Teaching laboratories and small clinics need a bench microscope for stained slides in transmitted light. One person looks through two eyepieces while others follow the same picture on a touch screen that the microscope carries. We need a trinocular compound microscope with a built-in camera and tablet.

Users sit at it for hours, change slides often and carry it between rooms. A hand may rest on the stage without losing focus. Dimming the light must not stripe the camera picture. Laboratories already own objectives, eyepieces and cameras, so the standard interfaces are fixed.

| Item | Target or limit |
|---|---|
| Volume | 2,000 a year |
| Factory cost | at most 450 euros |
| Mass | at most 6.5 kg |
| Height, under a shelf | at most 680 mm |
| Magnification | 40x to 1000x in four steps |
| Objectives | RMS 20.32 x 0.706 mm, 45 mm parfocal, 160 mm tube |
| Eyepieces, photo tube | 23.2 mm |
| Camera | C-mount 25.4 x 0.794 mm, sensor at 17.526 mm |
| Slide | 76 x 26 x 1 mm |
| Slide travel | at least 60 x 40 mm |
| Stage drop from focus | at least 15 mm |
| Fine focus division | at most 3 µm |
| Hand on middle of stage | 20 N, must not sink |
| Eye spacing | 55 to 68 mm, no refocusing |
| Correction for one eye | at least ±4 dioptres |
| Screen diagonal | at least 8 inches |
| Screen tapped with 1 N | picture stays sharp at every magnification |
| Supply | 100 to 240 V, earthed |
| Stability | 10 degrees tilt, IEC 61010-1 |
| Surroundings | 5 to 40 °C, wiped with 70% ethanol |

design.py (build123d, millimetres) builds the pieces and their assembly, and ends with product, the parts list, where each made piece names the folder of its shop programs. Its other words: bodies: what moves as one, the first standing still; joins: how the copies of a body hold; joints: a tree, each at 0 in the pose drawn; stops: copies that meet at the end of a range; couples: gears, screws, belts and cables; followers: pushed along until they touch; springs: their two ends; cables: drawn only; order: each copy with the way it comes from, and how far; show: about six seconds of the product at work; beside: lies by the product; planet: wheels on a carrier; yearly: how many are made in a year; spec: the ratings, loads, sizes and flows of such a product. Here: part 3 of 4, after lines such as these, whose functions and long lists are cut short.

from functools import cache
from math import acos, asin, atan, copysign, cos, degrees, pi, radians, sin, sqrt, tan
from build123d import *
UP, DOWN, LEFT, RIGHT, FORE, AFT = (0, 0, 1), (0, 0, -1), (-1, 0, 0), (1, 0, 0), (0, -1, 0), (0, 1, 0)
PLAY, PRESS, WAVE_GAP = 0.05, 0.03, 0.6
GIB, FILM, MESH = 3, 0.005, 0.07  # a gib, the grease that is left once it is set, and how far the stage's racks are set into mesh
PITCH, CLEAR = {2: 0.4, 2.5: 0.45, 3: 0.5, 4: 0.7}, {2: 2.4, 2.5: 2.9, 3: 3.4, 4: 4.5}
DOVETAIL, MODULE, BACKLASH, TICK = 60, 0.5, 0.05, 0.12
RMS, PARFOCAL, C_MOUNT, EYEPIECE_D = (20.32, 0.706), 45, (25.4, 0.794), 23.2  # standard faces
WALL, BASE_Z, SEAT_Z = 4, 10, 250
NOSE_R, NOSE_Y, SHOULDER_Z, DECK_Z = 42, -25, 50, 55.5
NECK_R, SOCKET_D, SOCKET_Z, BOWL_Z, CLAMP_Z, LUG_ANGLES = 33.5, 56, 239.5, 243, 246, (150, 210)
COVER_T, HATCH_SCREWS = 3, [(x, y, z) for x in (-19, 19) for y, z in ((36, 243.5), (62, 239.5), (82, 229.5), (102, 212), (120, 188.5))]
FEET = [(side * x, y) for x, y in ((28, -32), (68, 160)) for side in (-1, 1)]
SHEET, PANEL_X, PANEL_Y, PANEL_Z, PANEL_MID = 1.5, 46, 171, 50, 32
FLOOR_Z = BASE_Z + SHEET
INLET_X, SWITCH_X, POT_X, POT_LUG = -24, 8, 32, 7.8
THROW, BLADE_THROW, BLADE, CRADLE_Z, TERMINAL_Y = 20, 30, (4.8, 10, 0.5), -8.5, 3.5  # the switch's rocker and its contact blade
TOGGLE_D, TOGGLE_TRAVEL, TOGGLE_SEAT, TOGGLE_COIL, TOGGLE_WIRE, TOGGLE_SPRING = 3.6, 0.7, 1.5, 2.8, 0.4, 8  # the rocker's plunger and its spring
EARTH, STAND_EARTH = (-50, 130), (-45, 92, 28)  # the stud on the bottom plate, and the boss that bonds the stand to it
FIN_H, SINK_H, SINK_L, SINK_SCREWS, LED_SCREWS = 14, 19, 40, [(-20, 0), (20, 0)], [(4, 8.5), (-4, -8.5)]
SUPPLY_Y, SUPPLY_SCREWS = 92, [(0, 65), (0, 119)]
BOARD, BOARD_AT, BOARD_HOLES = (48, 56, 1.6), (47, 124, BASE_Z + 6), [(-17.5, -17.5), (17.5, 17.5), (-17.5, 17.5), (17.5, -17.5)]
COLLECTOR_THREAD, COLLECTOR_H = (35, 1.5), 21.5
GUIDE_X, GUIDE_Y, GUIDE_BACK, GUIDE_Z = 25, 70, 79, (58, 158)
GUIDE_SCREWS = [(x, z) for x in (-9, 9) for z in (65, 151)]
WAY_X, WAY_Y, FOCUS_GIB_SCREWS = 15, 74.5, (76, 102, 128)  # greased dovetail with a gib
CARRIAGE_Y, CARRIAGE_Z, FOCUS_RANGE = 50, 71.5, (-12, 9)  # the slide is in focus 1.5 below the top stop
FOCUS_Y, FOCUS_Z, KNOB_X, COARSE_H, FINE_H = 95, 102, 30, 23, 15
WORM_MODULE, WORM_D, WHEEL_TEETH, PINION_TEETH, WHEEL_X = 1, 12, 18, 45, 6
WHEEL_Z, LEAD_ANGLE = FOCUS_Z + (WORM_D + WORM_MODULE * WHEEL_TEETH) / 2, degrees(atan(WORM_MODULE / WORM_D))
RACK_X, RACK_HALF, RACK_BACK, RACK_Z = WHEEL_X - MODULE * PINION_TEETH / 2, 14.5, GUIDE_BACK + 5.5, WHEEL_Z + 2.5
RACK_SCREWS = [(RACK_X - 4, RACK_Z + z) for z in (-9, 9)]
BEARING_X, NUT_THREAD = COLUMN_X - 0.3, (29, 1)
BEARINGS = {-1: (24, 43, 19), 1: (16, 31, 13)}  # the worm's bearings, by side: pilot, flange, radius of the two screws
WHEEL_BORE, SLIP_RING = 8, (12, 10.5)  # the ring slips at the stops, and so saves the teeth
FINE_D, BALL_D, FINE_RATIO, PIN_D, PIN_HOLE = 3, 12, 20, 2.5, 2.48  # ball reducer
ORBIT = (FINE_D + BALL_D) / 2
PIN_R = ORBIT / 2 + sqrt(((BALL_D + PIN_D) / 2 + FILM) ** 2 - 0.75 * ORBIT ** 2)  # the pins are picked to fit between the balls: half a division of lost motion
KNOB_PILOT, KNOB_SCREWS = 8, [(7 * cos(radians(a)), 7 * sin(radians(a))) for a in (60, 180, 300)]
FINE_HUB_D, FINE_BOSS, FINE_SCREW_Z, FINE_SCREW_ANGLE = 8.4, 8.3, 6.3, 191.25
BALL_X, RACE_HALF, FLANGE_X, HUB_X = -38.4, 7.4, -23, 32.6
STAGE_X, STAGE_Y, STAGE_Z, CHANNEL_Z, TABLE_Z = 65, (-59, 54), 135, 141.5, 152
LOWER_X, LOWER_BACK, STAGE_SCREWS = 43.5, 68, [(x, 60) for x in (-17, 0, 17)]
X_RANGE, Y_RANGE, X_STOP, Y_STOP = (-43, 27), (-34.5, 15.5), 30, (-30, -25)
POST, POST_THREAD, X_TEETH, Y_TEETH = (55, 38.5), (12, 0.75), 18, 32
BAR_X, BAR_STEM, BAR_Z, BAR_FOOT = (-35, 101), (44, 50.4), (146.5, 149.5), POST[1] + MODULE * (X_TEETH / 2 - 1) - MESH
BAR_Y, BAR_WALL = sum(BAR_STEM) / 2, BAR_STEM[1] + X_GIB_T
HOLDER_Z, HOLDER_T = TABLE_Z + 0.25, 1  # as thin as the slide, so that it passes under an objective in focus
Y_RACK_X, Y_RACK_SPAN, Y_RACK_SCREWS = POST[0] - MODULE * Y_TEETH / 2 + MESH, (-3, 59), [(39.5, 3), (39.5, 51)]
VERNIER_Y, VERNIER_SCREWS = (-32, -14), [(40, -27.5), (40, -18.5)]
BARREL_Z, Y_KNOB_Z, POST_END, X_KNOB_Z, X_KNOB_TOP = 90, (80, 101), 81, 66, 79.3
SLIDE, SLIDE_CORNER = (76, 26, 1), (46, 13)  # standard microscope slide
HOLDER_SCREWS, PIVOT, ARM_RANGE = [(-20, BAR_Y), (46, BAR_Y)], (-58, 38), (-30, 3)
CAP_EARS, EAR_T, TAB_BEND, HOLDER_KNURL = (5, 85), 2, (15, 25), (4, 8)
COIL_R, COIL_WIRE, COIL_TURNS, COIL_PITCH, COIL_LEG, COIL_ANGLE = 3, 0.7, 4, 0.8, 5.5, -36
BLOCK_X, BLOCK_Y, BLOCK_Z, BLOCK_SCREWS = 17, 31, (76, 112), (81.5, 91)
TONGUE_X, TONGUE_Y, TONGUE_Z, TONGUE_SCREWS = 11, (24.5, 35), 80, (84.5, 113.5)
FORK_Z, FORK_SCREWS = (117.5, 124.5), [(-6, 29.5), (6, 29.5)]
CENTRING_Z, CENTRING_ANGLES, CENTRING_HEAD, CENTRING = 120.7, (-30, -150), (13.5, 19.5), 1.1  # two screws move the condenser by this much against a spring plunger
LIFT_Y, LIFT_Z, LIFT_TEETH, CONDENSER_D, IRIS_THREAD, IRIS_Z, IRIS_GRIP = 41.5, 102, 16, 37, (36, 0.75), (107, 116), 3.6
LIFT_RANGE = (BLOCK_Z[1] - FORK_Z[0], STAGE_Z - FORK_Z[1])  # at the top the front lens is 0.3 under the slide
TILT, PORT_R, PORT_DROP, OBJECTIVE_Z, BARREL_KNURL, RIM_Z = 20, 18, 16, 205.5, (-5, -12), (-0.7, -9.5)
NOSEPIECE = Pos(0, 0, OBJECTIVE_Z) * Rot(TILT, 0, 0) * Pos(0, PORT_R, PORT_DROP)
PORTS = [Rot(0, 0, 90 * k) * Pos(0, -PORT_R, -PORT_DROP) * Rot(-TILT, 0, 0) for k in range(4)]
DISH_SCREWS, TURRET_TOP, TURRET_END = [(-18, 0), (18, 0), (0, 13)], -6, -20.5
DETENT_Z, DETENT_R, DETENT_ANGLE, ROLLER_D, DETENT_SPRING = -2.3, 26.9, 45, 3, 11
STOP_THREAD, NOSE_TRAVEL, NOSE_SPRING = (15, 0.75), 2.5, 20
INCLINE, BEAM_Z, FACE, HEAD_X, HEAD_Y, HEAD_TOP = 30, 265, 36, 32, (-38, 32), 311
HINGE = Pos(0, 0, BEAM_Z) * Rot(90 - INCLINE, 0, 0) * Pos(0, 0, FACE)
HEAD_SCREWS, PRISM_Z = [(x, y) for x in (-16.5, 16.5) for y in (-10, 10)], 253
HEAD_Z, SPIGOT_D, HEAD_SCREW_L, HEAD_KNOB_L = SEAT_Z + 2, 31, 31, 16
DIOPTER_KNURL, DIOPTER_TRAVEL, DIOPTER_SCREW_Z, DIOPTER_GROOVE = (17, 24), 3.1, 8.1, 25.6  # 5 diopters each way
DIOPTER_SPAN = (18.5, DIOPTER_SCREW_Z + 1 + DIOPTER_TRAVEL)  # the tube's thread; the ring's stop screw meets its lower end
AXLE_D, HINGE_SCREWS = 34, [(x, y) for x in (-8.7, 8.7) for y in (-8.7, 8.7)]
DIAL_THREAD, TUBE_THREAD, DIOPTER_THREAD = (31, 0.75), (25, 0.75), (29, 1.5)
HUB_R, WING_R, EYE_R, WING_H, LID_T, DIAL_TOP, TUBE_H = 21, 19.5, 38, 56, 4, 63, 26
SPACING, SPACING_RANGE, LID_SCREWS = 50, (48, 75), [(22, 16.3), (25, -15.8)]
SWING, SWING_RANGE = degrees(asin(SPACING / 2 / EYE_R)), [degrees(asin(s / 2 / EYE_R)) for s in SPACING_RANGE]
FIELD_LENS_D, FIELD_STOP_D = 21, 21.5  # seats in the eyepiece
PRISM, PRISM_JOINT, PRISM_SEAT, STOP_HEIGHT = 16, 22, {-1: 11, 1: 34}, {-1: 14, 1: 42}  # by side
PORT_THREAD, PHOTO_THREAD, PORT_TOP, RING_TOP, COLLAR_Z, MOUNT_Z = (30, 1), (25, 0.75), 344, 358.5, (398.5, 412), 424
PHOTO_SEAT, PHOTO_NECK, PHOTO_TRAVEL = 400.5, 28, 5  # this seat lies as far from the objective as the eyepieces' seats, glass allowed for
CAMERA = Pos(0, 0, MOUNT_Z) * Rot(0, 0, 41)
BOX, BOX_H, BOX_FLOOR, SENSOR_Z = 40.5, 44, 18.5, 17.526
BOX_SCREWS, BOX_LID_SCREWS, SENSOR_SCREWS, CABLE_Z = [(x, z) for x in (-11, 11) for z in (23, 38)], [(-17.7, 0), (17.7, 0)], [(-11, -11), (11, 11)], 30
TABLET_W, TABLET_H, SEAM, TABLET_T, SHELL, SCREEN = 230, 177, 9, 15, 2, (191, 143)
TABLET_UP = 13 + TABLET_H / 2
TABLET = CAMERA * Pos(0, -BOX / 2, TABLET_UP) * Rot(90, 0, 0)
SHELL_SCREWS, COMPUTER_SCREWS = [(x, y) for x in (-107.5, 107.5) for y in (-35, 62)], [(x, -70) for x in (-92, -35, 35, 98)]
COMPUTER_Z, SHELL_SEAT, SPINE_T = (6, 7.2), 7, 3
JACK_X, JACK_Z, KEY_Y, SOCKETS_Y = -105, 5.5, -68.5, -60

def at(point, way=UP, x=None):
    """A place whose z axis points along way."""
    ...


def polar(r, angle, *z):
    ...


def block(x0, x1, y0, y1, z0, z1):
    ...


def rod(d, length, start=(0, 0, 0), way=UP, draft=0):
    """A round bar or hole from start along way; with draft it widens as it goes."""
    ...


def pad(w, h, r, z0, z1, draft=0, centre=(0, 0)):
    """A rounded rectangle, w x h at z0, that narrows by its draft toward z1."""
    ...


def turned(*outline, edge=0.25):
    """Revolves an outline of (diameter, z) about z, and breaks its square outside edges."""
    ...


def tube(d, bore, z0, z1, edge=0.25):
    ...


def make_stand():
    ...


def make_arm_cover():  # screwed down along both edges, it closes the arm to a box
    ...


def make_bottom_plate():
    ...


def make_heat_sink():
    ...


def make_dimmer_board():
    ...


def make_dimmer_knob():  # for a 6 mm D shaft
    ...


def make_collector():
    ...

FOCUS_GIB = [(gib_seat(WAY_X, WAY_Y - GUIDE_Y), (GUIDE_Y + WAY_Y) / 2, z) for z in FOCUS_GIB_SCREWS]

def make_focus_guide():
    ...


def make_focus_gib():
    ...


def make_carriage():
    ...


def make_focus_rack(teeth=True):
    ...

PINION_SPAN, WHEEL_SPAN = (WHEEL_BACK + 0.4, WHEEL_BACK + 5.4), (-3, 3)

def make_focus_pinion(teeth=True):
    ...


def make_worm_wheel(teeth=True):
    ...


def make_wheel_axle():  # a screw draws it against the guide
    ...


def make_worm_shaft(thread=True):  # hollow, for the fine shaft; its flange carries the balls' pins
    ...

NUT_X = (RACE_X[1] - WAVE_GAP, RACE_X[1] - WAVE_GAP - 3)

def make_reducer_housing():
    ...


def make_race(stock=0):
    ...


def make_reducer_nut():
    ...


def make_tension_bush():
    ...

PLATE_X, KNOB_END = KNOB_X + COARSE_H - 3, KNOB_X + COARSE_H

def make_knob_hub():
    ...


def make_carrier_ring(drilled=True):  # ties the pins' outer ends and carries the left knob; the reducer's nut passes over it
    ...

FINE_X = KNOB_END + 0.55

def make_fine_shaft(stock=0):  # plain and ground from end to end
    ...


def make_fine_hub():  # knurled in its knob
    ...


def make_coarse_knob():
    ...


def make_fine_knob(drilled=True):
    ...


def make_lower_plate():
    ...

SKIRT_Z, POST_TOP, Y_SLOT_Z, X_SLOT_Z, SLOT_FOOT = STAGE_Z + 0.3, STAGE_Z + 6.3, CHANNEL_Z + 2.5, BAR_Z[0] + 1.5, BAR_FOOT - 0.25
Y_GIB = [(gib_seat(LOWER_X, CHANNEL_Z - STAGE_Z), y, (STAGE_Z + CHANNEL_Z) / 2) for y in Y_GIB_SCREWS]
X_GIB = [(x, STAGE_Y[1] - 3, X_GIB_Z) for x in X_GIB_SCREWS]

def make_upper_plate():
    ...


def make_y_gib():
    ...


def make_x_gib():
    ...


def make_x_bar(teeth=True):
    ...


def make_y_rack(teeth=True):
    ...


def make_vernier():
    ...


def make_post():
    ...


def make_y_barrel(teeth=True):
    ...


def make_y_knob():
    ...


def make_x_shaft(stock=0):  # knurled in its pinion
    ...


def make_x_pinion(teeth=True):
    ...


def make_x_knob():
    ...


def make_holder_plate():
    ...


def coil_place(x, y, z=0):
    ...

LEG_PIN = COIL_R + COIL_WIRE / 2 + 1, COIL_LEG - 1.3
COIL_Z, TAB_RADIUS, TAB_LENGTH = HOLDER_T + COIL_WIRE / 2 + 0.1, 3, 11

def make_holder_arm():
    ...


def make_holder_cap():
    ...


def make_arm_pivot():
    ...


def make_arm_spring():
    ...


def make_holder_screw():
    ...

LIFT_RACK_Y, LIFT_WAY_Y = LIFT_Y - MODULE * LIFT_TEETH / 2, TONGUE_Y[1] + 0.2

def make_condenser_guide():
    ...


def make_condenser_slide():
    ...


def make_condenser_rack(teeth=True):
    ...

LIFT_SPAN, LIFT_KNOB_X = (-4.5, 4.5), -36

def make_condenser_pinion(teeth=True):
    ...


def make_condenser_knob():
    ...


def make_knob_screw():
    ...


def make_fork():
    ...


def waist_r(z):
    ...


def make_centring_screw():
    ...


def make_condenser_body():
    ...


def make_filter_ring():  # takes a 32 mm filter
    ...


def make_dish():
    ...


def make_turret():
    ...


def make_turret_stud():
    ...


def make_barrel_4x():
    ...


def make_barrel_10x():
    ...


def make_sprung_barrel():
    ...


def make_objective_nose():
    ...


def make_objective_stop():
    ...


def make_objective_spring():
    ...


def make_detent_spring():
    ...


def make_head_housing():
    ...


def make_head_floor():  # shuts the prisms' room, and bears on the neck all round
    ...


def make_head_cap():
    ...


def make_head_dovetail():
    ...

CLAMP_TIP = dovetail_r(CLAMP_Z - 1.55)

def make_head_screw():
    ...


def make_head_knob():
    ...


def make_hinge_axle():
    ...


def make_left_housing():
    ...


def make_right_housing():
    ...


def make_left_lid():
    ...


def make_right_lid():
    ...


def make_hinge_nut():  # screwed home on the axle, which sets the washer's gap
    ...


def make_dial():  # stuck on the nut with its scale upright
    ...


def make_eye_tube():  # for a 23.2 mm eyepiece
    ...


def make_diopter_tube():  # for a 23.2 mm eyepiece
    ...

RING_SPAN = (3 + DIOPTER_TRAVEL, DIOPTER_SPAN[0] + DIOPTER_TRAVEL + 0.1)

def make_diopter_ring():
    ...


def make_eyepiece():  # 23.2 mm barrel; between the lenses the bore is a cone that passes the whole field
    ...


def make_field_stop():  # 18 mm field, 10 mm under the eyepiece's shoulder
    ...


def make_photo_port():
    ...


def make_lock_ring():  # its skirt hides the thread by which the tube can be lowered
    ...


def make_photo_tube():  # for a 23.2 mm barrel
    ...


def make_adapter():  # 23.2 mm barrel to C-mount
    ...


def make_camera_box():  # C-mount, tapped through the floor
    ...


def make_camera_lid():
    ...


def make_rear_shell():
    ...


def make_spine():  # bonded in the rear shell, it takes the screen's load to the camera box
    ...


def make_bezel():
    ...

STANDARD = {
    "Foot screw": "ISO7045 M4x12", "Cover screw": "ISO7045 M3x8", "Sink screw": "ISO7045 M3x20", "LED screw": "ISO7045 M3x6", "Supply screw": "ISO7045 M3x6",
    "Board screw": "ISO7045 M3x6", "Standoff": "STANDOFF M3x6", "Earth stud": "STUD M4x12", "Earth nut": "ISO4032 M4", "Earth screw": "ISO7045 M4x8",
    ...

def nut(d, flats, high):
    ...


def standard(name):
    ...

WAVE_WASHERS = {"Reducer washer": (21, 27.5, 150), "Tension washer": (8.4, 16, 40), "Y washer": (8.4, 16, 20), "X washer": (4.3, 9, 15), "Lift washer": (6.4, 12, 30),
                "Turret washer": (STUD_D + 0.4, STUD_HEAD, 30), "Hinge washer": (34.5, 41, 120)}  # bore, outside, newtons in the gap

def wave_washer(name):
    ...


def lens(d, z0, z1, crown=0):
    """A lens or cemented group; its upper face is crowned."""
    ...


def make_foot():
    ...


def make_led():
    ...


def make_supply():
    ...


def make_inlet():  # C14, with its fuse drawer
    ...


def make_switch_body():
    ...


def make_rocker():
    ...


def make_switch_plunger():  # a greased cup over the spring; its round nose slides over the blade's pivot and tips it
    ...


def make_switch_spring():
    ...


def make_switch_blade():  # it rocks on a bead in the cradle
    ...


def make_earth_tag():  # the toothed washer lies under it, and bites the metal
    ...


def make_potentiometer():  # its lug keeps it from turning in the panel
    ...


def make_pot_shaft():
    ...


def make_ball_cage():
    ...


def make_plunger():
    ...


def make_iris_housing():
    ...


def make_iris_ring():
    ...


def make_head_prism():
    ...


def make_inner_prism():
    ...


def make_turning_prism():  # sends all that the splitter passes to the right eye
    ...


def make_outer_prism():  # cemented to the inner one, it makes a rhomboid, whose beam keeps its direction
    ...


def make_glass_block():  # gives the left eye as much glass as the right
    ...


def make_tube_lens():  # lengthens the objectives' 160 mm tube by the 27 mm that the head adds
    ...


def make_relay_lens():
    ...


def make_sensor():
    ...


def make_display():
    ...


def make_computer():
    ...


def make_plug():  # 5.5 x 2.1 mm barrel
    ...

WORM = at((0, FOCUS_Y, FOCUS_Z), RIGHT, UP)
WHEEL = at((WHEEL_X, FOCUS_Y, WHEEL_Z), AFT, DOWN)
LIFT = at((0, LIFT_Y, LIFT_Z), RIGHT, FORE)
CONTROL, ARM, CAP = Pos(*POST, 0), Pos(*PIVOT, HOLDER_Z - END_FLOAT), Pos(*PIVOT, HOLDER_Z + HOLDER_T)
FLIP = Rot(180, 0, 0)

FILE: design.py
COARSE_KNOBS, FINE_KNOBS = [WORM, WORM * FLIP * Rot(0, 0, 60)], [WORM * turn * Pos(0, 0, FINE_X) for turn in (Location(), FLIP)]
FINE_SCREW = at(polar(FINE_D / 2 + 3, FINE_SCREW_ANGLE, FINE_SCREW_Z), polar(1, FINE_SCREW_ANGLE, 0))
WINGS = {side: HINGE * Rot(0, 0, side * SWING - 90) for side in (-1, 1)}
TUBES = {side: WINGS[side] * Pos(EYE_R, 0, WING_H + LID_T) for side in (-1, 1)}
OBJECTIVES = [NOSEPIECE * port for port in PORTS]  # 10x, 40x, 100x, 4x
DETENT = NOSEPIECE * at((0, 0, DETENT_Z), polar(1, DETENT_ANGLE, 0))
TAGS = [Pos(*EARTH, FLOOR_Z), Pos(*EARTH, FLOOR_Z + 4.8) * Rot(0, 0, 180), at(STAND_EARTH, DOWN, LEFT)]
LED_Z, ADAPTER_AT = FLOOR_Z + SINK_H, (-75, 235)


def panel(x, z=0):
    return at((x, PANEL_Y + z, PANEL_MID), AFT, LEFT)


TOGGLE, CRADLE = panel(SWITCH_X) * Rot(-THROW / 2, 0, 0), panel(SWITCH_X, CRADLE_Z) * Rot(BLADE_THROW / 2, 0, 0)

if __name__ == "__main__":
    assembly = Compound(children=[
        Location() * make_stand(),  # Stand-1
        Location() * make_arm_cover(),  # Arm cover-1
        *[Pos(x, y, z + COVER_T) * standard("Cover screw") for x, y, z in HATCH_SCREWS],  # Cover screw
        Location() * make_bottom_plate(),  # Bottom plate-1
        *[Pos(x, y, BASE_Z) * make_foot() for x, y in FEET],  # Foot
        *[at((x, y, BASE_Z - 2), DOWN) * standard("Foot screw") for x, y in FEET],  # Foot screw
        Pos(0, 0, FLOOR_Z) * make_heat_sink(),  # Heat sink-1
        *[at((x, y, BASE_Z), DOWN) * standard("Sink screw") for x, y in SINK_SCREWS],  # Sink screw
        Pos(0, 0, LED_Z) * make_led(),  # LED-1
        *[Pos(x, y, LED_Z + 1.6) * standard("LED screw") for x, y in LED_SCREWS],  # LED screw
        Pos(0, 0, FLOOR_Z) * make_supply(),  # Supply-1
        *[at((x, y, BASE_Z), DOWN) * standard("Supply screw") for x, y in SUPPLY_SCREWS],  # Supply screw
        Pos(BOARD_AT) * make_dimmer_board(),  # Dimmer board-1
        *[Pos(BOARD_AT) * Pos(x, y, -6) * standard("Standoff") for x, y in BOARD_HOLES],  # Standoff
        *[Pos(BOARD_AT) * Pos(x, y, BOARD[2]) * standard("Board screw") for x, y in BOARD_HOLES],  # Board screw
        panel(INLET_X) * make_inlet(),  # Mains inlet-1
        panel(SWITCH_X) * make_switch_body(),  # Switch-1
        panel(SWITCH_X) * make_rocker(),  # Switch rocker-1
        TOGGLE * make_switch_plunger(),  # Switch plunger-1
        TOGGLE * Pos(0, 0, TOGGLE_SEAT - TOGGLE_SPRING) * make_switch_spring(),  # Switch spring-1
        CRADLE * make_switch_blade(),  # Switch blade-1
        panel(POT_X) * make_potentiometer(),  # Potentiometer-1
        panel(POT_X) * make_pot_shaft(),  # Potentiometer shaft-1
        panel(POT_X) * nut(7, 10, 2),  # Potentiometer nut-1
        panel(POT_X, 5.3) * make_dimmer_knob(),  # Dimmer knob-1
        Pos(*EARTH, BASE_Z) * standard("Earth stud"),  # Earth stud-1
        *[place * make_earth_tag() for place in TAGS],  # Earth tag
        *[place * tube(8, 4.3, 0, 0.8, 0) for place in TAGS],  # Earth washer
        *[place * Pos(0, 0, 1.6) * standard("Earth nut") for place in TAGS[:2]],  # Earth nut
        TAGS[2] * Pos(0, 0, 1.6) * standard("Earth screw"),  # Earth screw-1
        Pos(0, 0, DECK_Z) * make_collector(),  # Collector-1
        Pos(0, 0, DECK_Z + COLLECTOR_H - 4.5) * (lens(30.3, -2, 0) + lens(28.6, -1, 0, 4)),  # Collector lens-1

        Location() * make_focus_guide(),  # Focus guide-1
        *[at((x, WAY_Y + 0.1, z), FORE) * standard("Guide screw") for x, z in GUIDE_SCREWS],  # Guide screw
        Location() * make_carriage(),  # Carriage-1
        Location() * make_focus_gib(),  # Focus gib-1
        *[at(seat, LEFT) * Pos(0, 0, 6) * standard("Focus gib screw") for seat in FOCUS_GIB],  # Focus gib screw
        Location() * make_focus_rack(),  # Focus rack-1
        *[at((x, RACK_BACK, z), AFT) * standard("Rack screw") for x, z in RACK_SCREWS],  # Rack screw
        WHEEL * make_worm_wheel(),  # Worm wheel-1
        WHEEL * tube(SLIP_RING[0] + 2 * PRESS, SLIP_RING[1] - 2 * PRESS, *PINION_SPAN, 0),  # Tolerance ring-1
        WHEEL * Rot(0, 0, 90) * make_focus_pinion(),  # Focus pinion-1
        WHEEL * Pos(0, 0, GUIDE_BACK - FOCUS_Y) * make_wheel_axle(),  # Wheel axle-1
        at((WHEEL_X, WAY_Y + 0.1, WHEEL_Z), FORE) * standard("Axle screw"),  # Axle screw-1
        WORM * make_worm_shaft(),  # Worm shaft-1
        *[WORM * Pos(polar(PIN_R, 120 * k + 60, 0.5 - PLATE_X)) * rod(PIN_D, 24) for k in range(3)],  # Carrier pin
        COARSE_KNOBS[1] * make_carrier_ring(),  # Carrier ring-1
        WORM * make_reducer_housing(),  # Reducer housing-1
        *[WORM * at((x, 0, side * (BEARING_X + 2)), (0, 0, side)) * standard("Bearing screw") for side, (*_, r) in BEARINGS.items() for x in (-r, r)],  # Bearing screw
        *[WORM * Pos(0, 0, BALL_X) * turn * make_race() for turn in (Location(), FLIP)],  # Race
        *[WORM * Pos(polar(ORBIT, 120 * k, BALL_X)) * standard("Reducer ball") for k in range(3)],  # Reducer ball
        WORM * Pos(0, 0, NUT_X[0] + 0.05) * wave_washer("Reducer washer"),  # Reducer washer-1
        WORM * make_reducer_nut(),  # Reducer nut-1
        WORM * make_tension_bush(),  # Tension bush-1
        WORM * Pos(0, 0, HUB_X - 0.55) * wave_washer("Tension washer"),  # Tension washer-1
        WORM * make_knob_hub(),  # Knob hub-1
        WORM * at((10 - PLAY / 2, 0, 38), RIGHT) * standard("Hub set screw"),  # Hub set screw-1
        *[place * Pos(0, 0, KNOB_X) * make_coarse_knob() for place in COARSE_KNOBS],  # Coarse knob
        *[place * Pos(x, y, KNOB_END) * standard("Coarse screw") for place in COARSE_KNOBS for x, y in KNOB_SCREWS],  # Coarse screw
        WORM * make_fine_shaft(),  # Fine shaft-1
        *[WORM * turn * Pos(0, 0, KNOB_END) * standard("Fine washer") for turn in (Location(), FLIP)],  # Fine washer
        *[place * make_fine_knob() for place in FINE_KNOBS],  # Fine knob
        *[place * make_fine_hub() for place in FINE_KNOBS],  # Fine hub
        *[place * FINE_SCREW * standard("Fine set screw") for place in FINE_KNOBS],  # Fine set screw

        Location() * make_lower_plate(),  # Lower plate-1
        *[Pos(x, y, CHANNEL_Z - FILM - 0.1) * standard("Stage screw") for x, y in STAGE_SCREWS],  # Stage screw
        Location() * make_y_rack(),  # Y rack-1
        *[at((x, y, STAGE_Z - 5), DOWN) * standard("Y rack screw") for x, y in Y_RACK_SCREWS],  # Y rack screw
        at((*Y_STOP, STAGE_Z + 0.5), DOWN) * standard("Y stop screw"),  # Y stop screw-1
        Location() * make_vernier(),  # Vernier-1
        *[at((x, y, STAGE_Z - 4), DOWN) * standard("Vernier screw") for x, y in VERNIER_SCREWS],  # Vernier screw
        Location() * make_upper_plate(),  # Upper plate-1
        at((X_STOP, BAR_Y, CHANNEL_Z + 0.3), DOWN) * standard("X stop screw"),  # X stop screw-1
        Location() * make_y_gib(),  # Y gib-1
        *[at(seat, LEFT) * Pos(0, 0, 8) * standard("Y gib screw") for seat in Y_GIB],  # Y gib screw
        Location() * make_x_bar(),  # X bar-1
        Location() * make_x_gib(),  # X gib-1
        *[at(seat, AFT) * Pos(0, 0, 3) * standard("X gib screw") for seat in X_GIB],  # X gib screw
        CONTROL * make_post(),  # Post-1
        CONTROL * Rot(0, 0, 180) * make_y_barrel(),  # Y barrel-1
        CONTROL * Pos(0, 0, BARREL_Z - 0.55) * wave_washer("Y washer"),  # Y washer-1
        *[CONTROL * Pos(0, 0, BARREL_Z - WAVE_GAP - z) * standard("Post nut") for z in (4, 8)],  # Post nut
        CONTROL * make_y_knob(),  # Y knob-1
        CONTROL * at((-12, 0, Y_KNOB_Z[1] - 5), LEFT) * standard("Y set screw"),  # Y set screw-1
        CONTROL * make_x_shaft(),  # X shaft-1
        CONTROL * Rot(0, 0, 90) * make_x_pinion(),  # X pinion-1
        CONTROL * Pos(0, 0, POST_END - 0.55) * wave_washer("X washer"),  # X washer-1
        CONTROL * make_x_knob(),  # X knob-1
        CONTROL * at((PLAY / 2 - 10, 0, X_KNOB_Z + 7), LEFT) * standard("X set screw"),  # X set screw-1
        Location() * make_holder_plate(),  # Holder plate-1
        *[Pos(x, y, HOLDER_Z + HOLDER_T) * make_holder_screw() for x, y in HOLDER_SCREWS],  # Holder screw
        ARM * make_holder_arm(),  # Holder arm-1
        ARM * Pos(coil_place(LEG_PIN[0], -LEG_PIN[1])) * standard("Spring pin"),  # Spring pin-1
        ARM * Rot(0, 0, COIL_ANGLE) * Pos(0, 0, COIL_Z) * make_arm_spring(),  # Arm spring-1
        CAP * make_holder_cap(),  # Holder cap-1
        *[CAP * Pos(polar(12, a, EAR_T)) * standard("Cap screw") for a in CAP_EARS],  # Cap screw
        ARM * make_arm_pivot(),  # Arm pivot-1
        Pos(*SLIDE_CORNER, TABLE_Z) * block(-SLIDE[0], 0, -SLIDE[1], 0, 0, SLIDE[2]),  # Specimen slide-1

        Location() * make_condenser_guide(),  # Condenser guide-1
        *[at((0, LIFT_RACK_Y + 5.3, z), FORE) * standard("Block screw") for z in BLOCK_SCREWS],  # Block screw
        Location() * make_condenser_slide(),  # Condenser slide-1
        Location() * make_condenser_rack(),  # Condenser rack-1
        *[at((0, TONGUE_Y[0] + 3.2, z), FORE) * standard("Lift rack screw") for z in TONGUE_SCREWS],  # Lift rack screw
        LIFT * make_condenser_pinion(),  # Condenser pinion-1
        LIFT * Pos(0, 0, -BLOCK_X - 0.55) * wave_washer("Lift washer"),  # Lift washer-1
        LIFT * make_condenser_knob(),  # Condenser knob-1
        LIFT * at((0, 0, LIFT_KNOB_X + 1.8), DOWN) * make_knob_screw(),  # Knob screw-1
        LIFT * at((6 - PLAY / 2, 0, LIFT_KNOB_X + 13.5), RIGHT) * standard("Lift set screw"),  # Lift set screw-1
        Location() * make_fork(),  # Fork-1
        *[Pos(x, y, FORK_Z[1] - 3) * standard("Fork screw") for x, y in FORK_SCREWS],  # Fork screw
        *[at(polar(waist_r(CENTRING_Z + 1.25), a, CENTRING_Z), polar(1, a, 0)) * make_centring_screw() for a in CENTRING_ANGLES],  # Centring screw
        at((0, waist_r(CENTRING_Z + 0.9), CENTRING_Z), AFT) * make_plunger(),  # Plunger-1
        Location() * make_condenser_body(),  # Condenser body-1
        Pos(0, 0, CHANNEL_Z - 1.1) * (lens(12.05, -5, 0) + lens(9.9, 0, 0.8)),  # Top lens-1
        Pos(0, 0, FORK_Z[0] + 10) * lens(26.05, -8, 0),  # Condenser lens-1
        Location() * make_iris_housing(),  # Iris-1
        Location() * make_iris_ring(),  # Iris lever-1
        Location() * make_filter_ring(),  # Filter ring-1

        NOSEPIECE * make_dish(),  # Dish-1
        *[NOSEPIECE * Pos(x, y, WALL) * standard("Dish screw") for x, y in DISH_SCREWS],  # Dish screw
        NOSEPIECE * make_ball_cage(),  # Ball cage-1
        DETENT * Pos(0, 0, DETENT_R - 1.5 - DETENT_SPRING) * make_detent_spring(),  # Detent spring-1
        NOSEPIECE * Pos(polar(DETENT_R, DETENT_ANGLE, DETENT_Z)) * tube(ROLLER_D, 0, -ROLLER_D / 2, ROLLER_D / 2, 0.15),  # Detent roller-1
        NOSEPIECE * make_turret(),  # Turret-1
        NOSEPIECE * Pos(0, 0, TURRET_END - 0.55) * wave_washer("Turret washer"),  # Turret washer-1
        NOSEPIECE * at((0, 0, TURRET_TOP + 0.5), DOWN) * make_turret_stud(),  # Turret stud-1
        OBJECTIVES[3] * make_barrel_4x(),  # Barrel 4x-1
        OBJECTIVES[3] * lens(12.95, -25, -19),  # Lens 4x-1
        OBJECTIVES[0] * make_barrel_10x(),  # Barrel 10x-1
        OBJECTIVES[0] * lens(12.95, -36.5, -20),  # Lens 10x-1
        *[place * make_sprung_barrel() for place in OBJECTIVES[1:3]],  # Sprung barrel
        *[place * make_objective_nose() for place in OBJECTIVES[1:3]],  # Objective nose
        OBJECTIVES[1] * (lens(6.95, -42, -30) + lens(2.95, 0.6 - PARFOCAL, -42)),  # Lens 40x-1
        OBJECTIVES[2] * (lens(6.95, -42, -27) + lens(2.95, 0.3 - PARFOCAL, -42)),  # Lens 100x-1

        *[place * Pos(0, 0, -NOSE_SPRING) * make_objective_spring() for place in OBJECTIVES[1:3]],  # Objective spring
        *[place * make_objective_stop() for place in OBJECTIVES[1:3]],  # Objective stop

        Location() * make_head_housing(),  # Head housing-1
        Location() * make_head_floor(),  # Head floor-1
        Location() * make_head_cap(),  # Head cap-1
        Location() * make_head_dovetail(),  # Head dovetail-1
        *[at((x, y, SOCKET_Z + 3.6), DOWN) * standard("Dovetail screw") for x, y in HEAD_SCREWS],  # Dovetail screw
        Location() * make_head_prism(),  # Head prism-1
        Location() * make_tube_lens(),  # Tube lens-1
        *[at(polar(CLAMP_TIP + 10 + PLAY, a, CLAMP_Z), polar(1, a, 0)) * standard("Socket lug") for a in LUG_ANGLES],  # Socket lug
        at((CLAMP_TIP, 0, CLAMP_Z), RIGHT) * make_head_screw(),  # Head screw-1
        at((CLAMP_TIP + HEAD_SCREW_L - 11, 0, CLAMP_Z), RIGHT) * make_head_knob(),  # Head knob-1
        HINGE * make_hinge_axle(),  # Hinge axle-1
        *[HINGE * Pos(x, y, 3) * standard("Hinge screw") for x, y in HINGE_SCREWS],  # Hinge screw
        WINGS[-1] * make_left_housing(),  # Left housing-1
        WINGS[1] * make_right_housing(),  # Right housing-1
        *[WINGS[side] * at((0.8 - HUB_R, 0, STOP_HEIGHT[side]), LEFT) * standard("Hinge stop screw") for side in (-1, 1)],  # Hinge stop screw
        WINGS[-1] * Pos(0, 0, PRISM_SEAT[-1]) * make_inner_prism(),  # Inner prism-1
        WINGS[1] * Pos(0, 0, PRISM_SEAT[1]) * make_turning_prism(),  # Turning prism-1
        *[WINGS[side] * Pos(0, 0, PRISM_SEAT[side]) * make_outer_prism() for side in (-1, 1)],  # Outer prism
        WINGS[-1] * Pos(0, 0, PRISM_SEAT[-1]) * make_glass_block(),  # Glass block-1
        WINGS[-1] * Pos(0, 0, WING_H) * make_left_lid(),  # Left lid-1
        WINGS[1] * Pos(0, 0, WING_H) * make_right_lid(),  # Right lid-1
        *[WINGS[side] * Pos(u, side * v, WING_H + LID_T - 1.8) * standard("Lid screw") for side in (-1, 1) for u, v in LID_SCREWS],  # Lid screw
        HINGE * Pos(0, 0, WING_H + 0.05) * wave_washer("Hinge washer"),  # Hinge washer-1
        HINGE * make_hinge_nut(),  # Hinge nut-1
        HINGE * make_dial(),  # Dial-1
        TUBES[1] * make_eye_tube(),  # Eye tube-1
        TUBES[-1] * make_diopter_tube(),  # Diopter tube-1
        TUBES[-1] * make_diopter_ring(),  # Diopter ring-1
        TUBES[-1] * at((DIOPTER_GROOVE / 2 + 3.15, 0, DIOPTER_SCREW_Z), RIGHT) * standard("Diopter screw"),  # Diopter screw-1
        *[TUBES[side] * Pos(0, 0, TUBE_H) * make_eyepiece() for side in (-1, 1)],  # Eyepiece
        *[TUBES[side] * Pos(0, 0, TUBE_H + 32.5) * (lens(15.95, -4, 0) + lens(14.4, -1, 0, 1.5)) for side in (-1, 1)],  # Eye lens
        *[TUBES[side] * Pos(0, 0, TUBE_H + 8) * lens(FIELD_LENS_D - PLAY, -4, 0) for side in (-1, 1)],  # Field lens
        *[TUBES[side] * Pos(0, 0, TUBE_H) * make_field_stop() for side in (-1, 1)],  # Field stop

        Location() * make_photo_port(),
        Location() * make_lock_ring(),  # Lock ring-1
        Location() * make_photo_tube(),
        at((0, PHOTO_NECK / 2 + 3, sum(COLLAR_Z) / 2), AFT) * standard("Adapter set screw"),  # Adapter set screw-1
        Location() * make_adapter(),  # Adapter-1
        Location() * make_relay_lens(),  # Relay lens-1
        CAMERA * make_camera_box(),  # Camera box-1
        CAMERA * make_sensor(),  # Image sensor-1
        *[CAMERA * Pos(x, y, BOX_FLOOR + 1.6) * standard("Sensor screw") for x, y in SENSOR_SCREWS],  # Sensor screw
        CAMERA * Pos(0, 0, BOX_H) * make_camera_lid(),  # Camera lid-1
        *[CAMERA * Pos(x, y, BOX_H + SHEET) * standard("Box lid screw") for x, y in BOX_LID_SCREWS],  # Box lid screw
        TABLET * make_rear_shell(),  # Rear shell-1
        TABLET * make_spine(),  # Spine-1
        *[TABLET * Pos(x, z - TABLET_UP, SHELL + SPINE_T) * standard("Box screw") for x, z in BOX_SCREWS],  # Box screw
        TABLET * Pos(0, CABLE_Z - TABLET_UP, SHELL + SPINE_T) * turned((5, 1), (10, 1), (10, 0), (8.1, 0), (8.1, -11), (5, -11), edge=0),  # Grommet-1
        TABLET * make_computer(),  # Computer-1
        *[TABLET * Pos(x, y, COMPUTER_Z[1]) * standard("Computer screw") for x, y in COMPUTER_SCREWS],  # Computer screw
        TABLET * make_display(),  # Display-1
        TABLET * make_bezel(),  # Bezel-1
        *[TABLET * at((x, y, SHELL_SEAT), DOWN) * standard("Shell screw") for x, y in SHELL_SCREWS],  # Shell screw
        TABLET * at((JACK_X, -TABLET_H / 2, JACK_Z), AFT) * make_plug(),  # Power plug-1
        Pos(*ADAPTER_AT, 0) * pad(42, 70, 5, 0, 26),  # Mains adapter-1
    ])


BLACK, WHITE, MATT, BRIGHT, GLASS = "#141414 paint", "#eeeef2 paint", "#161616 plastic", "chrome", {"finish": "clear", "material": "glass"}
ALU, BRASS, DIECAST, STAINLESS = "aluminium 6061-T6", "brass C360", "aluminium A380", "stainless steel 304"
MADE = {
    (DIECAST, WHITE): ["Stand", "Head housing", "Arm cover"],
    (ALU, WHITE): ["Head floor"],
    (DIECAST, BLACK): ["Left housing", "Right housing"],
    ("zinc", BRIGHT): ["Holder cap"],
    ("ABS", MATT): ["Dimmer knob", "Collector", "Coarse knob", "Fine knob", "Rear shell", "Bezel"],
    ("ABS", "#46497a plastic"): ["Head cap"],
    ("galvanised steel DX51D", "zinc steel"): ["Bottom plate"],
    ("aluminium 6063-T6", "aluminium"): ["Heat sink"],
    ("FR4", "green plastic"): ["Dimmer board"],
    (ALU, "black anodised"): ["Focus guide", "Carriage", "Lower plate", "Upper plate", "Vernier", "Y knob", "X knob", "Condenser guide", "Condenser slide", "Condenser knob", "Fork",
                   "Filter ring", "Head knob", "Left lid", "Right lid", "Dial", "Eye tube", "Diopter ring", "Eyepiece", "Field stop", "Photo port", "Lock ring", "Photo tube", "Adapter",
                   "Camera box", "Camera lid", "Hinge nut"],
    (ALU, "aluminium"): ["Condenser body", "Knob hub", "Spine"],
    (BRASS, "brass"): ["Focus rack", "Worm wheel", "Reducer housing", "Reducer nut", "Tension bush", "Condenser rack", "Head dovetail", "Carrier ring", "Fine hub", "Focus gib", "Y gib"],
    (BRASS, "blackened brass"): ["X bar", "Y rack", "Y barrel", "Centring screw", "Dish", "Objective stop", "Hinge axle", "Diopter tube", "X gib"],
    (BRASS, BRIGHT): ["Holder screw", "Knob screw", "Turret", "Barrel 4x", "Barrel 10x", "Sprung barrel", "Objective nose", "Post"],
    ("stainless steel 303", "stainless steel"): ["Focus pinion", "Wheel axle", "Worm shaft", "X shaft", "X pinion", "Arm pivot", "Condenser pinion", "Turret stud", "Head screw"],
    ("bearing steel 100Cr6", "steel"): ["Race"],
    ("stainless steel 420", "stainless steel"): ["Fine shaft"],
    (STAINLESS, "stainless steel"): ["Holder plate", "Holder arm"],
    ("spring steel", "steel"): ["Arm spring", "Detent spring", "Objective spring"]}


def thread(size, z0, z1, outside=True, place=Location()):
    return {"male": outside, "d": size[0], "pitch": size[1], "from": list((place * Pos(0, 0, z0)).position), "to": list((place * Pos(0, 0, z1)).position)}


def inside(size, z0, z1, place=Location()):
    return thread(size, z0, z1, False, place)


M3, M4 = (3, PITCH[3]), (4, PITCH[4])
THREADS = {
    "Stand": [inside(COLLECTOR_THREAD, DECK_Z - 6.5, DECK_Z), inside(M4, NECK_R, SOCKET_D / 2, at((0, 0, CLAMP_Z), RIGHT))],
    "Collector": [thread(COLLECTOR_THREAD, -6, 0)],
    "Wheel axle": [inside(M4, 0, 10)],
    "Reducer housing": [inside(NUT_THREAD, NUT_X[1], NUT_X[0] + 0.8)],
    "Reducer nut": [thread(NUT_THREAD, *NUT_X)],
    "Upper plate": [inside(POST_THREAD, SKIRT_Z, SKIRT_Z + 7, CONTROL)],
    "Post": [thread(POST_THREAD, POST_TOP, SKIRT_Z + 1.1), thread((8, 0.75), POST_END, BARREL_Z + 1)],
    "X bar": [inside(M3, HOLDER_Z, X_SLOT_Z, Pos(x, y, 0)) for x, y in HOLDER_SCREWS],
    "Holder screw": [thread(M3, -5, -1)],
    "Condenser pinion": [inside(M3, LIFT_KNOB_X + 2, LIFT_KNOB_X + 9)],
    "Knob screw": [thread(M3, -6, -1)],
    "Fork": [inside(M3, 26, CONDENSER_D / 2 + CENTRING, at((0, 0, CENTRING_Z), polar(1, a, 0))) for a in CENTRING_ANGLES],
    "Centring screw": [thread(M3, 0, 9)],
    "Condenser body": [thread(IRIS_THREAD, IRIS_Z[1] - IRIS_GRIP, IRIS_Z[1] - 1.1)],
    "Filter ring": [thread(IRIS_THREAD, IRIS_Z[0] + IRIS_GRIP, IRIS_Z[0] + 1.1)],
    "Dish": [inside(M4, TURRET_TOP + 0.5, 0)],
    "Turret": [inside(RMS, 0, 4.8, port) for port in PORTS],
    "Turret stud": [thread(M4, -5, -1)],
    "Barrel 4x": [thread(RMS, 4.2, 1)],
    "Barrel 10x": [thread(RMS, 4.2, 1)],
    "Sprung barrel": [thread(RMS, 4.2, 1), inside(STOP_THREAD, 4.2, 0)],
    "Objective stop": [thread(STOP_THREAD, 0, 3.1)],
    "Head housing": [inside(PORT_THREAD, HEAD_TOP, HEAD_TOP - 8)],
    "Head screw": [thread(M4, 0, 13)],
    "Hinge axle": [inside(DIAL_THREAD, WING_H + WAVE_GAP, WING_H + WAVE_GAP - 4.6)],
    "Hinge nut": [thread(DIAL_THREAD, WING_H + WAVE_GAP - 4, WING_H + WAVE_GAP - 1.1)],
    "Left lid": [inside(TUBE_THREAD, LID_T, 0, Pos(EYE_R, 0, 0))],
    "Right lid": [inside(TUBE_THREAD, LID_T, 0, Pos(EYE_R, 0, 0))],
    "Eye tube": [thread(TUBE_THREAD, -LID_T, -1.1)],
    "Diopter tube": [thread(TUBE_THREAD, -LID_T, -1.1), thread(DIOPTER_THREAD, *DIOPTER_SPAN)],
    "Diopter ring": [inside(DIOPTER_THREAD, *RING_SPAN)],
    "Photo port": [thread(PORT_THREAD, HEAD_TOP - 6.5, HEAD_TOP - 1.5), inside(PHOTO_THREAD, PORT_TOP, PORT_TOP - 16)],
    "Lock ring": [inside(PHOTO_THREAD, RING_TOP - PHOTO_TRAVEL, PORT_TOP)],
    "Photo tube": [thread(PHOTO_THREAD, PORT_TOP - 11, RING_TOP)],
    "Adapter": [thread(C_MOUNT, MOUNT_Z + 3.8, MOUNT_Z + 1.2)],
    "Camera box": [inside(C_MOUNT, 0, BOX_FLOOR)]}
SWITCH = "rocker switch 250 V 6 A, 4 N, with coil spring 0.4x2.8, free length 12 mm, 1.45 N/mm"  # one unit, bought whole
POT, IRIS = "potentiometer 10k linear, 6 mm D shaft", "iris diaphragm 2 to 28 mm, M36x0.75"
UNITS = {
    "Foot": {"bought": "screw-on rubber foot 17x10 with steel washer", "finish": "black rubber", "material": "rubber"},
    "LED": {"bought": "white LED 5 W 3.3 V on a 20 mm star board", "finish": "white plastic", "grams": 3},
    "Supply": {"bought": "enclosed isolated power supply 100-240 V to 5 V 2 A", "finish": "black plastic", "grams": 90, "threads": [inside(M3, 0, 6, Pos(x, y, 0)) for x, y in SUPPLY_SCREWS]},
    "Mains inlet": {"bought": "snap-in IEC C14 inlet with 5x20 fuse T 0.5 A 250 V", "finish": "black plastic", "grams": 15},
    "Switch": {"bought": SWITCH, "finish": "black plastic", "grams": 4}, "Switch rocker": {"bought": SWITCH, "finish": "black plastic", "grams": 1},
    "Switch plunger": {"bought": SWITCH, "finish": "brass", "grams": 0.3}, "Switch blade": {"bought": SWITCH, "finish": "brass", "grams": 0.2},
    "Switch spring": {"bought": SWITCH, "finish": "steel", "material": "spring steel", "grams": 0.1},
    "Potentiometer": {"bought": POT, "finish": "zinc steel", "grams": 7, "threads": [thread((7, 0.75), 5, -SHEET)]}, "Potentiometer shaft": {"bought": POT, "finish": "aluminium", "grams": 2},
    "Potentiometer nut": {"bought": "panel nut M7x0.75", "finish": "zinc steel", "threads": [inside((7, 0.75), 0, 2)]},
    "Earth tag": {"bought": "crimp ring terminal M4", "finish": "brass"}, "Earth washer": {"bought": "toothed lock washer DIN 6797 M4", "finish": "zinc steel"},
    **{name: {"bought": f"wave spring washer {bore}x{d}, {newtons} N", "finish": "steel"} for name, (bore, d, newtons) in WAVE_WASHERS.items()},
    "Carrier pin": {"bought": "hardened dowel pin ISO 8734 2.5x24", "finish": "steel"},
    "Detent roller": {"bought": "hardened bearing roller 3x3", "finish": "steel"},
    "Plunger": {"bought": "spring plunger M4x15, stroke 2.5 mm, 5 to 15 N", "finish": "blackened steel", "threads": [thread(M4, 1.3, 16.3)]},
    "Tolerance ring": {"bought": "tolerance ring 12x10.5x5, slips at 1.4 N m", "finish": "steel"},
    "Grommet": {"bought": "cable bush for an 8 mm hole", "finish": "black rubber", "material": "rubber"},
    "Ball cage": {"bought": "thrust ball cage 48.6x54, 36 balls of 1.5 mm", "finish": "steel"},
    "Iris": {"bought": IRIS, "finish": BLACK, "grams": 18, "threads": [inside(IRIS_THREAD, IRIS_Z[0], IRIS_Z[0] + IRIS_GRIP), inside(IRIS_THREAD, IRIS_Z[1], IRIS_Z[1] - IRIS_GRIP)]},
    "Iris lever": {"bought": IRIS, "finish": BLACK, "grams": 5},
    **{name: {"bought": kind, **GLASS} for name, kind in {
        "Collector lens": "aspheric lens 30.3 mm", "Top lens": "Abbe front lens 12 mm, NA 1.25", "Condenser lens": "biconvex lens 26 mm",
        "Lens 4x": "achromatic lens group 4x/0.10", "Lens 10x": "achromatic lens group 10x/0.25", "Lens 40x": "achromatic lens group 40x/0.65", "Lens 100x": "achromatic lens group 100x/1.25 oil",
        "Head prism": "30 degree beam splitter prism", "Inner prism": "beam splitter prism 16 mm, 50:50", "Turning prism": "fully reflecting right-angle prism 16 mm", "Outer prism": "mirror prism 16 mm",
        "Glass block": "glass cube 16 mm", "Tube lens": "tube lens group 1x, 20 mm", "Relay lens": "relay lens group 0.5x, 19 mm",
        "Eye lens": "eye lens 16 mm, 10x", "Field lens": "field lens 21 mm"}.items()},
    "Specimen slide": {"bought": "microscope slide 76x26x1", "finish": "clear", "material": "glass", "prop": True},
    "Image sensor": {"bought": "5 MP CMOS sensor module with infrared filter", "finish": "green plastic", "grams": 5},
    "Computer": {"bought": "tablet computer module 12 V 8 W with power key, DC, USB and HDMI sockets", "finish": "dark grey plastic", "grams": 60},
    "Display": {"bought": "touch display module 9.4 inch", "finish": "#e6dcdf plastic", "grams": 220},
    "Power plug": {"bought": "DC barrel plug 5.5x2.1", "finish": "black plastic", "grams": 5},
    "Mains adapter": {"bought": "mains adapter 100-240 V to 12 V 2 A", "finish": "black plastic", "grams": 110}}
PIECES = {**{name: {"folder": name.lower().replace(" ", "_"), "material": material, "finish": finish, **({"threads": THREADS[name]} if name in THREADS else {})}
             for (material, finish), names in MADE.items() for name in names}, **{name: {"bought": size} for name, size in STANDARD.items()}, **UNITS}
PIECES["Arm spring"]["flexible"] = True


def copies(name, count):
    return [f"{name}-{k + 1}" for k in range(count)]


def one(*names):
    return [f"{name}-1" for name in names]


def point(place, x=0, y=0, z=0):
    return [round(v, 4) for v in (place * Pos(x, y, z)).position]


def axis(place, x=0, y=0, z=1):
    return [round(a - b, 4) for a, b in zip(point(place, x, y, z), point(place))]


def joint(name, kind, on, place, span=None, **more):
    """A joint along the z axis of place, which moves the body of the same name."""
    return {"name": name, "type": kind, "on": on, "moves": name, "at": point(place), "axis": axis(place), **({"range": list(span)} if span else {}), **more}


def put(what, way=UP, travel=30, **more):
    what = [what if what[0] == "@" or what[-2] == "-" else f"{what}-1"] if isinstance(what, str) else what
    return {"put": what, **({} if "path" in more else {"from": list(way), "travel": travel}), **more}


def group(name, first, *steps):
    return {"group": name, "steps": [{"put": [first if first[-2] == "-" else f"{first}-1"]}, *steps]}


def cable(d, colour, *points, body="frame"):
    return {"d": d, "finish": f"{colour} rubber", "through": [[body, list(p), list(way)] for p, way in points]}


def stops(name, span, *pairs):
    return [{"joint": name, "at": end, "between": one(*pair)} for end, pair in zip(span, pairs * 2)]


LIFT_RATE = pi * MODULE * PINION_TEETH / WHEEL_TEETH  # mm of focus for one turn of the coarse knob
IN_FOCUS = 360 * (OBJECTIVE_Z - PARFOCAL - TABLE_Z - SLIDE[2]) / LIFT_RATE
COARSE_RANGE = [360 * z / LIFT_RATE for z in FOCUS_RANGE]
RATE = {name: sign * pi * MODULE * teeth / 360 for name, sign, teeth in (("x", -1, X_TEETH), ("y", 1, Y_TEETH), ("lift", -1, LIFT_TEETH))}
KNOB_RANGE = {name: sorted(v / RATE[name] for v in span) for name, span in (("x", X_RANGE), ("y", Y_RANGE), ("lift", LIFT_RANGE))}
DIOPTER_RANGE = [side * 360 * DIOPTER_TRAVEL / DIOPTER_THREAD[1] for side in (-1, 1)]
EYE_RANGE = {side: sorted(side * (a - SWING) for a in SWING_RANGE) for side in (-1, 1)}
OUT, TOWARD_USER, TURRET_UP = axis(HINGE), axis(TABLET), axis(NOSEPIECE)
BACK, AWAY, TURRET_DOWN = ([-v for v in way] for way in (OUT, TOWARD_USER, TURRET_UP))
PLUG_END = point(TABLET, JACK_X, -TABLET_H / 2 - 29.4, JACK_Z)
INLET_BACK, SWITCH_BACK, ON_BOARD = PANEL_Y - 26, PANEL_Y - 17, Pos(BOARD_AT) * Pos(0, 0, BOARD[2])


def act(name, moves, grip, where, by, *curve):
    """A handling act; its curve is joint value against N, or N mm for a knob."""
    return {"act": name, "joint": moves, "from": curve[0][0], "to": curve[-1][0], "grip": grip, "at": where, "hold": "Stand-1", "by": by, "curve": [list(p) for p in curve], "source": "worked"}


def wing_steps(side, k, name, inner):
    return [put(f"{name} housing", OUT, 70), put(f"Hinge stop screw-{k}", axis(WINGS[side], -1, 0, 0), 10), put(inner, path=[axis(WINGS[side], (AXLE_D + PRISM) / 2 + 0.2, 0, 0), axis(HINGE, z=70)]),
            put(f"Outer prism-{k}", OUT, 70), *[put("Glass block", OUT, 70)] * (side < 0), put(f"{name} lid", OUT), put([f"Lid screw-{2 * k - 1}", f"Lid screw-{2 * k}"], OUT)]


def objective_steps(k, lens_name):
    up = axis(OBJECTIVES[k])
    return [group(f"nose {k}", f"Objective nose-{k}", put(lens_name, up)),
            group(f"objective {k}", f"Sprung barrel-{k}", put(f"@nose {k}", up, 55), put(f"Objective spring-{k}", up), put(f"Objective stop-{k}", up))]


product = {
    "name": "Digital trinocular microscope with tablet",
    "yearly": 2000,
    "pieces": PIECES,
    "bodies": {
        "frame": ["Stand-1"],
        "dimmer": one("Potentiometer shaft", "Dimmer knob"),
        "switch": one("Switch rocker", "Switch spring"),
        "switch plunger": one("Switch plunger"),
        "switch blade": one("Switch blade"),
        "coarse": one("Worm shaft", "Knob hub", "Hub set screw", "Carrier ring") + copies("Carrier pin", 3) + copies("Coarse screw", 6) + copies("Coarse knob", 2),
        **{f"ball {k}": [f"Reducer ball-{k}"] for k in (1, 2, 3)},
        "fine": one("Fine shaft") + [c for name in ("Fine knob", "Fine hub", "Fine set screw", "Fine washer") for c in copies(name, 2)],
        "wheel": one("Worm wheel", "Tolerance ring", "Focus pinion"),
        "focus": one("Carriage", "Focus rack", "Lower plate", "Y rack", "Y stop screw", "Vernier", "Condenser guide") + copies("Stage screw", 3)
        + [c for name in ("Rack screw", "Y rack screw", "Vernier screw", "Block screw") for c in copies(name, 2)],
        "stage y": one("Upper plate", "X stop screw", "Post", "Y washer", "X washer", "Y gib", "X gib") + copies("Post nut", 2) + copies("Y gib screw", 3) + copies("X gib screw", 4),
        "y knob": one("Y barrel", "Y knob", "Y set screw"),
        "x knob": one("X shaft", "X pinion", "X knob", "X set screw"),
        "stage x": one("X bar", "Holder plate", "Holder cap", "Arm spring") + copies("Holder screw", 2) + copies("Cap screw", 2),
        "holder arm": one("Holder arm", "Arm pivot", "Spring pin"),
        "specimen": one("Specimen slide"),
        "condenser knob": one("Condenser pinion", "Condenser knob", "Knob screw", "Lift set screw", "Lift washer"),
        "condenser": one("Condenser slide", "Condenser rack", "Fork", "Plunger", "Condenser body", "Top lens", "Condenser lens", "Iris", "Filter ring")
        + [c for name in ("Lift rack screw", "Fork screw", "Centring screw") for c in copies(name, 2)],
        "iris": one("Iris lever"),
        "turret": one("Turret", "Barrel 4x", "Lens 4x", "Barrel 10x", "Lens 10x") + [c for name in ("Sprung barrel", "Objective stop", "Objective spring") for c in copies(name, 2)],
        "detent": one("Detent roller"),
        "nose 40x": ["Objective nose-1", "Lens 40x-1"],
        "nose 100x": ["Objective nose-2", "Lens 100x-1"],
        "head clamp": one("Head screw", "Head knob"),
        "head": one("Head housing", "Head floor", "Head cap", "Head dovetail", "Head prism", "Tube lens", "Relay lens", "Hinge axle", "Hinge washer", "Hinge nut", "Dial", "Photo port", "Lock ring", "Photo tube", "Adapter set screw", "Adapter",
                    "Camera box", "Image sensor", "Camera lid", "Rear shell", "Spine", "Grommet", "Computer", "Display", "Bezel", "Power plug")
        + [c for name, n in (("Dovetail screw", 4), ("Hinge screw", 4), ("Sensor screw", 2), ("Box lid screw", 2), ("Box screw", 4), ("Computer screw", 4), ("Shell screw", 4)) for c in copies(name, n)],
        "left eye": one("Left housing", "Left lid", "Hinge stop screw", "Inner prism", "Outer prism", "Glass block", "Diopter tube") + ["Lid screw-1", "Lid screw-2"],
        "right eye": one("Right housing", "Right lid", "Eye tube", "Turning prism") + ["Hinge stop screw-2", "Outer prism-2", "Lid screw-3", "Lid screw-4"],
        "diopter": one("Diopter ring", "Diopter screw"),
        "left eyepiece": ["Eyepiece-1", "Eye lens-1", "Field lens-1", "Field stop-1"],
        "right eyepiece": ["Eyepiece-2", "Eye lens-2", "Field lens-2", "Field stop-2"]},
    "joins": [
        *[[c, "Bottom plate-1", "press"] for c in copies("Standoff", 4) + ["Earth stud-1"]],
        *[[*one(a, b), how] for a, b, how in (
            ("Mains inlet", "Bottom plate", "snap"), ("Switch", "Bottom plate", "snap"), ("Dimmer knob", "Potentiometer shaft", "press"), ("Collector lens", "Collector", "glue"),
            ("X pinion", "X shaft", "press"), ("Arm pivot", "Holder arm", "press"), ("Spring pin", "Holder arm", "press"),
            ("Top lens", "Condenser body", "glue"), ("Condenser lens", "Condenser body", "glue"), ("Lens 4x", "Barrel 4x", "glue"), ("Lens 10x", "Barrel 10x", "glue"),
            ("Lens 40x", "Objective nose", "glue"), ("Head prism", "Head dovetail", "glue"), ("Head cap", "Head housing", "glue"), ("Head knob", "Head screw", "press"),
            ("Display", "Bezel", "glue"), ("Grommet", "Rear shell", "press"), ("Tube lens", "Head dovetail", "glue"), ("Relay lens", "Adapter", "glue"), ("Glass block", "Outer prism", "glue"),
            ("Dial", "Hinge nut", "glue"), ("Spine", "Rear shell", "glue"), ("Diopter screw", "Diopter ring", "glue"))],
        ["Lens 100x-1", "Objective nose-2", "glue"],
        *[[c, "Tolerance ring-1", "press"] for c in one("Worm wheel", "Focus pinion")],  # it slips if a knob is forced at a stop
        ["Power plug-1", "Computer-1", "press"],  # the socket's spring contact holds it
        *[[pin, c, "press"] for pin in copies("Carrier pin", 3) for c in one("Worm shaft", "Carrier ring")],
        *[[f"Fine knob-{k}", f"Fine hub-{k}", "press"] for k in (1, 2)],
        *[[f"{name}-{k}", f"Eyepiece-{k}", "glue"] for name in ("Eye lens", "Field lens", "Field stop") for k in (1, 2)],
        *[[a, b, "glue"] for inner, outer, housing in (("Inner prism-1", "Outer prism-1", "Left housing-1"), ("Turning prism-1", "Outer prism-2", "Right housing-1"))
          for a, b in ((inner, housing), (outer, housing), (inner, outer))]],
    "joints": [
        joint("switch", "hinge", "frame", at((SWITCH_X, PANEL_Y, PANEL_MID), LEFT), (0, THROW), holds_by=one("Switch plunger", "Switch blade")),
        joint("switch plunger", "slide", "switch", TOGGLE, (0, TOGGLE_TRAVEL)),
        joint("switch blade", "hinge", "frame", at(point(CRADLE), RIGHT), (0, BLADE_THROW)),
        joint("dimmer", "hinge", "frame", panel(POT_X), (-135, 135), holds_by=one("Potentiometer shaft", "Potentiometer")),
        joint("coarse", "hinge", "frame", WORM, COARSE_RANGE, holds_by=one("Tension washer", "Knob hub")),
        joint("fine", "hinge", "frame", WORM, [FINE_RATIO * a for a in COARSE_RANGE]),
        *[joint(f"ball {k + 1}", "hinge", "coarse", WORM * Pos(polar(ORBIT, 120 * k, BALL_X))) for k in range(3)],
        joint("wheel", "hinge", "frame", WHEEL),
        joint("focus", "slide", "frame", Pos(0, WAY_Y, WHEEL_Z), FOCUS_RANGE),
        joint("stage y", "slide", "focus", at((0, 0, CHANNEL_Z), AFT), Y_RANGE),
        joint("y knob", "hinge", "stage y", CONTROL * Pos(0, 0, Y_KNOB_Z[1]), KNOB_RANGE["y"], holds_by=one("Y washer", "Y barrel")),
        joint("stage x", "slide", "stage y", at((0, BAR_Y, BAR_Z[1]), RIGHT), X_RANGE),
        joint("x knob", "hinge", "stage y", CONTROL * Pos(0, 0, Y_KNOB_Z[1]), KNOB_RANGE["x"], holds_by=one("X washer", "X knob")),
        joint("holder arm", "hinge", "stage x", ARM, ARM_RANGE),
        joint("specimen", "slide", "stage x", at((10, 0, TABLE_Z), FORE), (0, 75), loose=True, after={"holder arm": ARM_RANGE[0]}),
        joint("condenser knob", "hinge", "focus", LIFT, KNOB_RANGE["lift"], holds_by=one("Lift washer", "Condenser guide")),
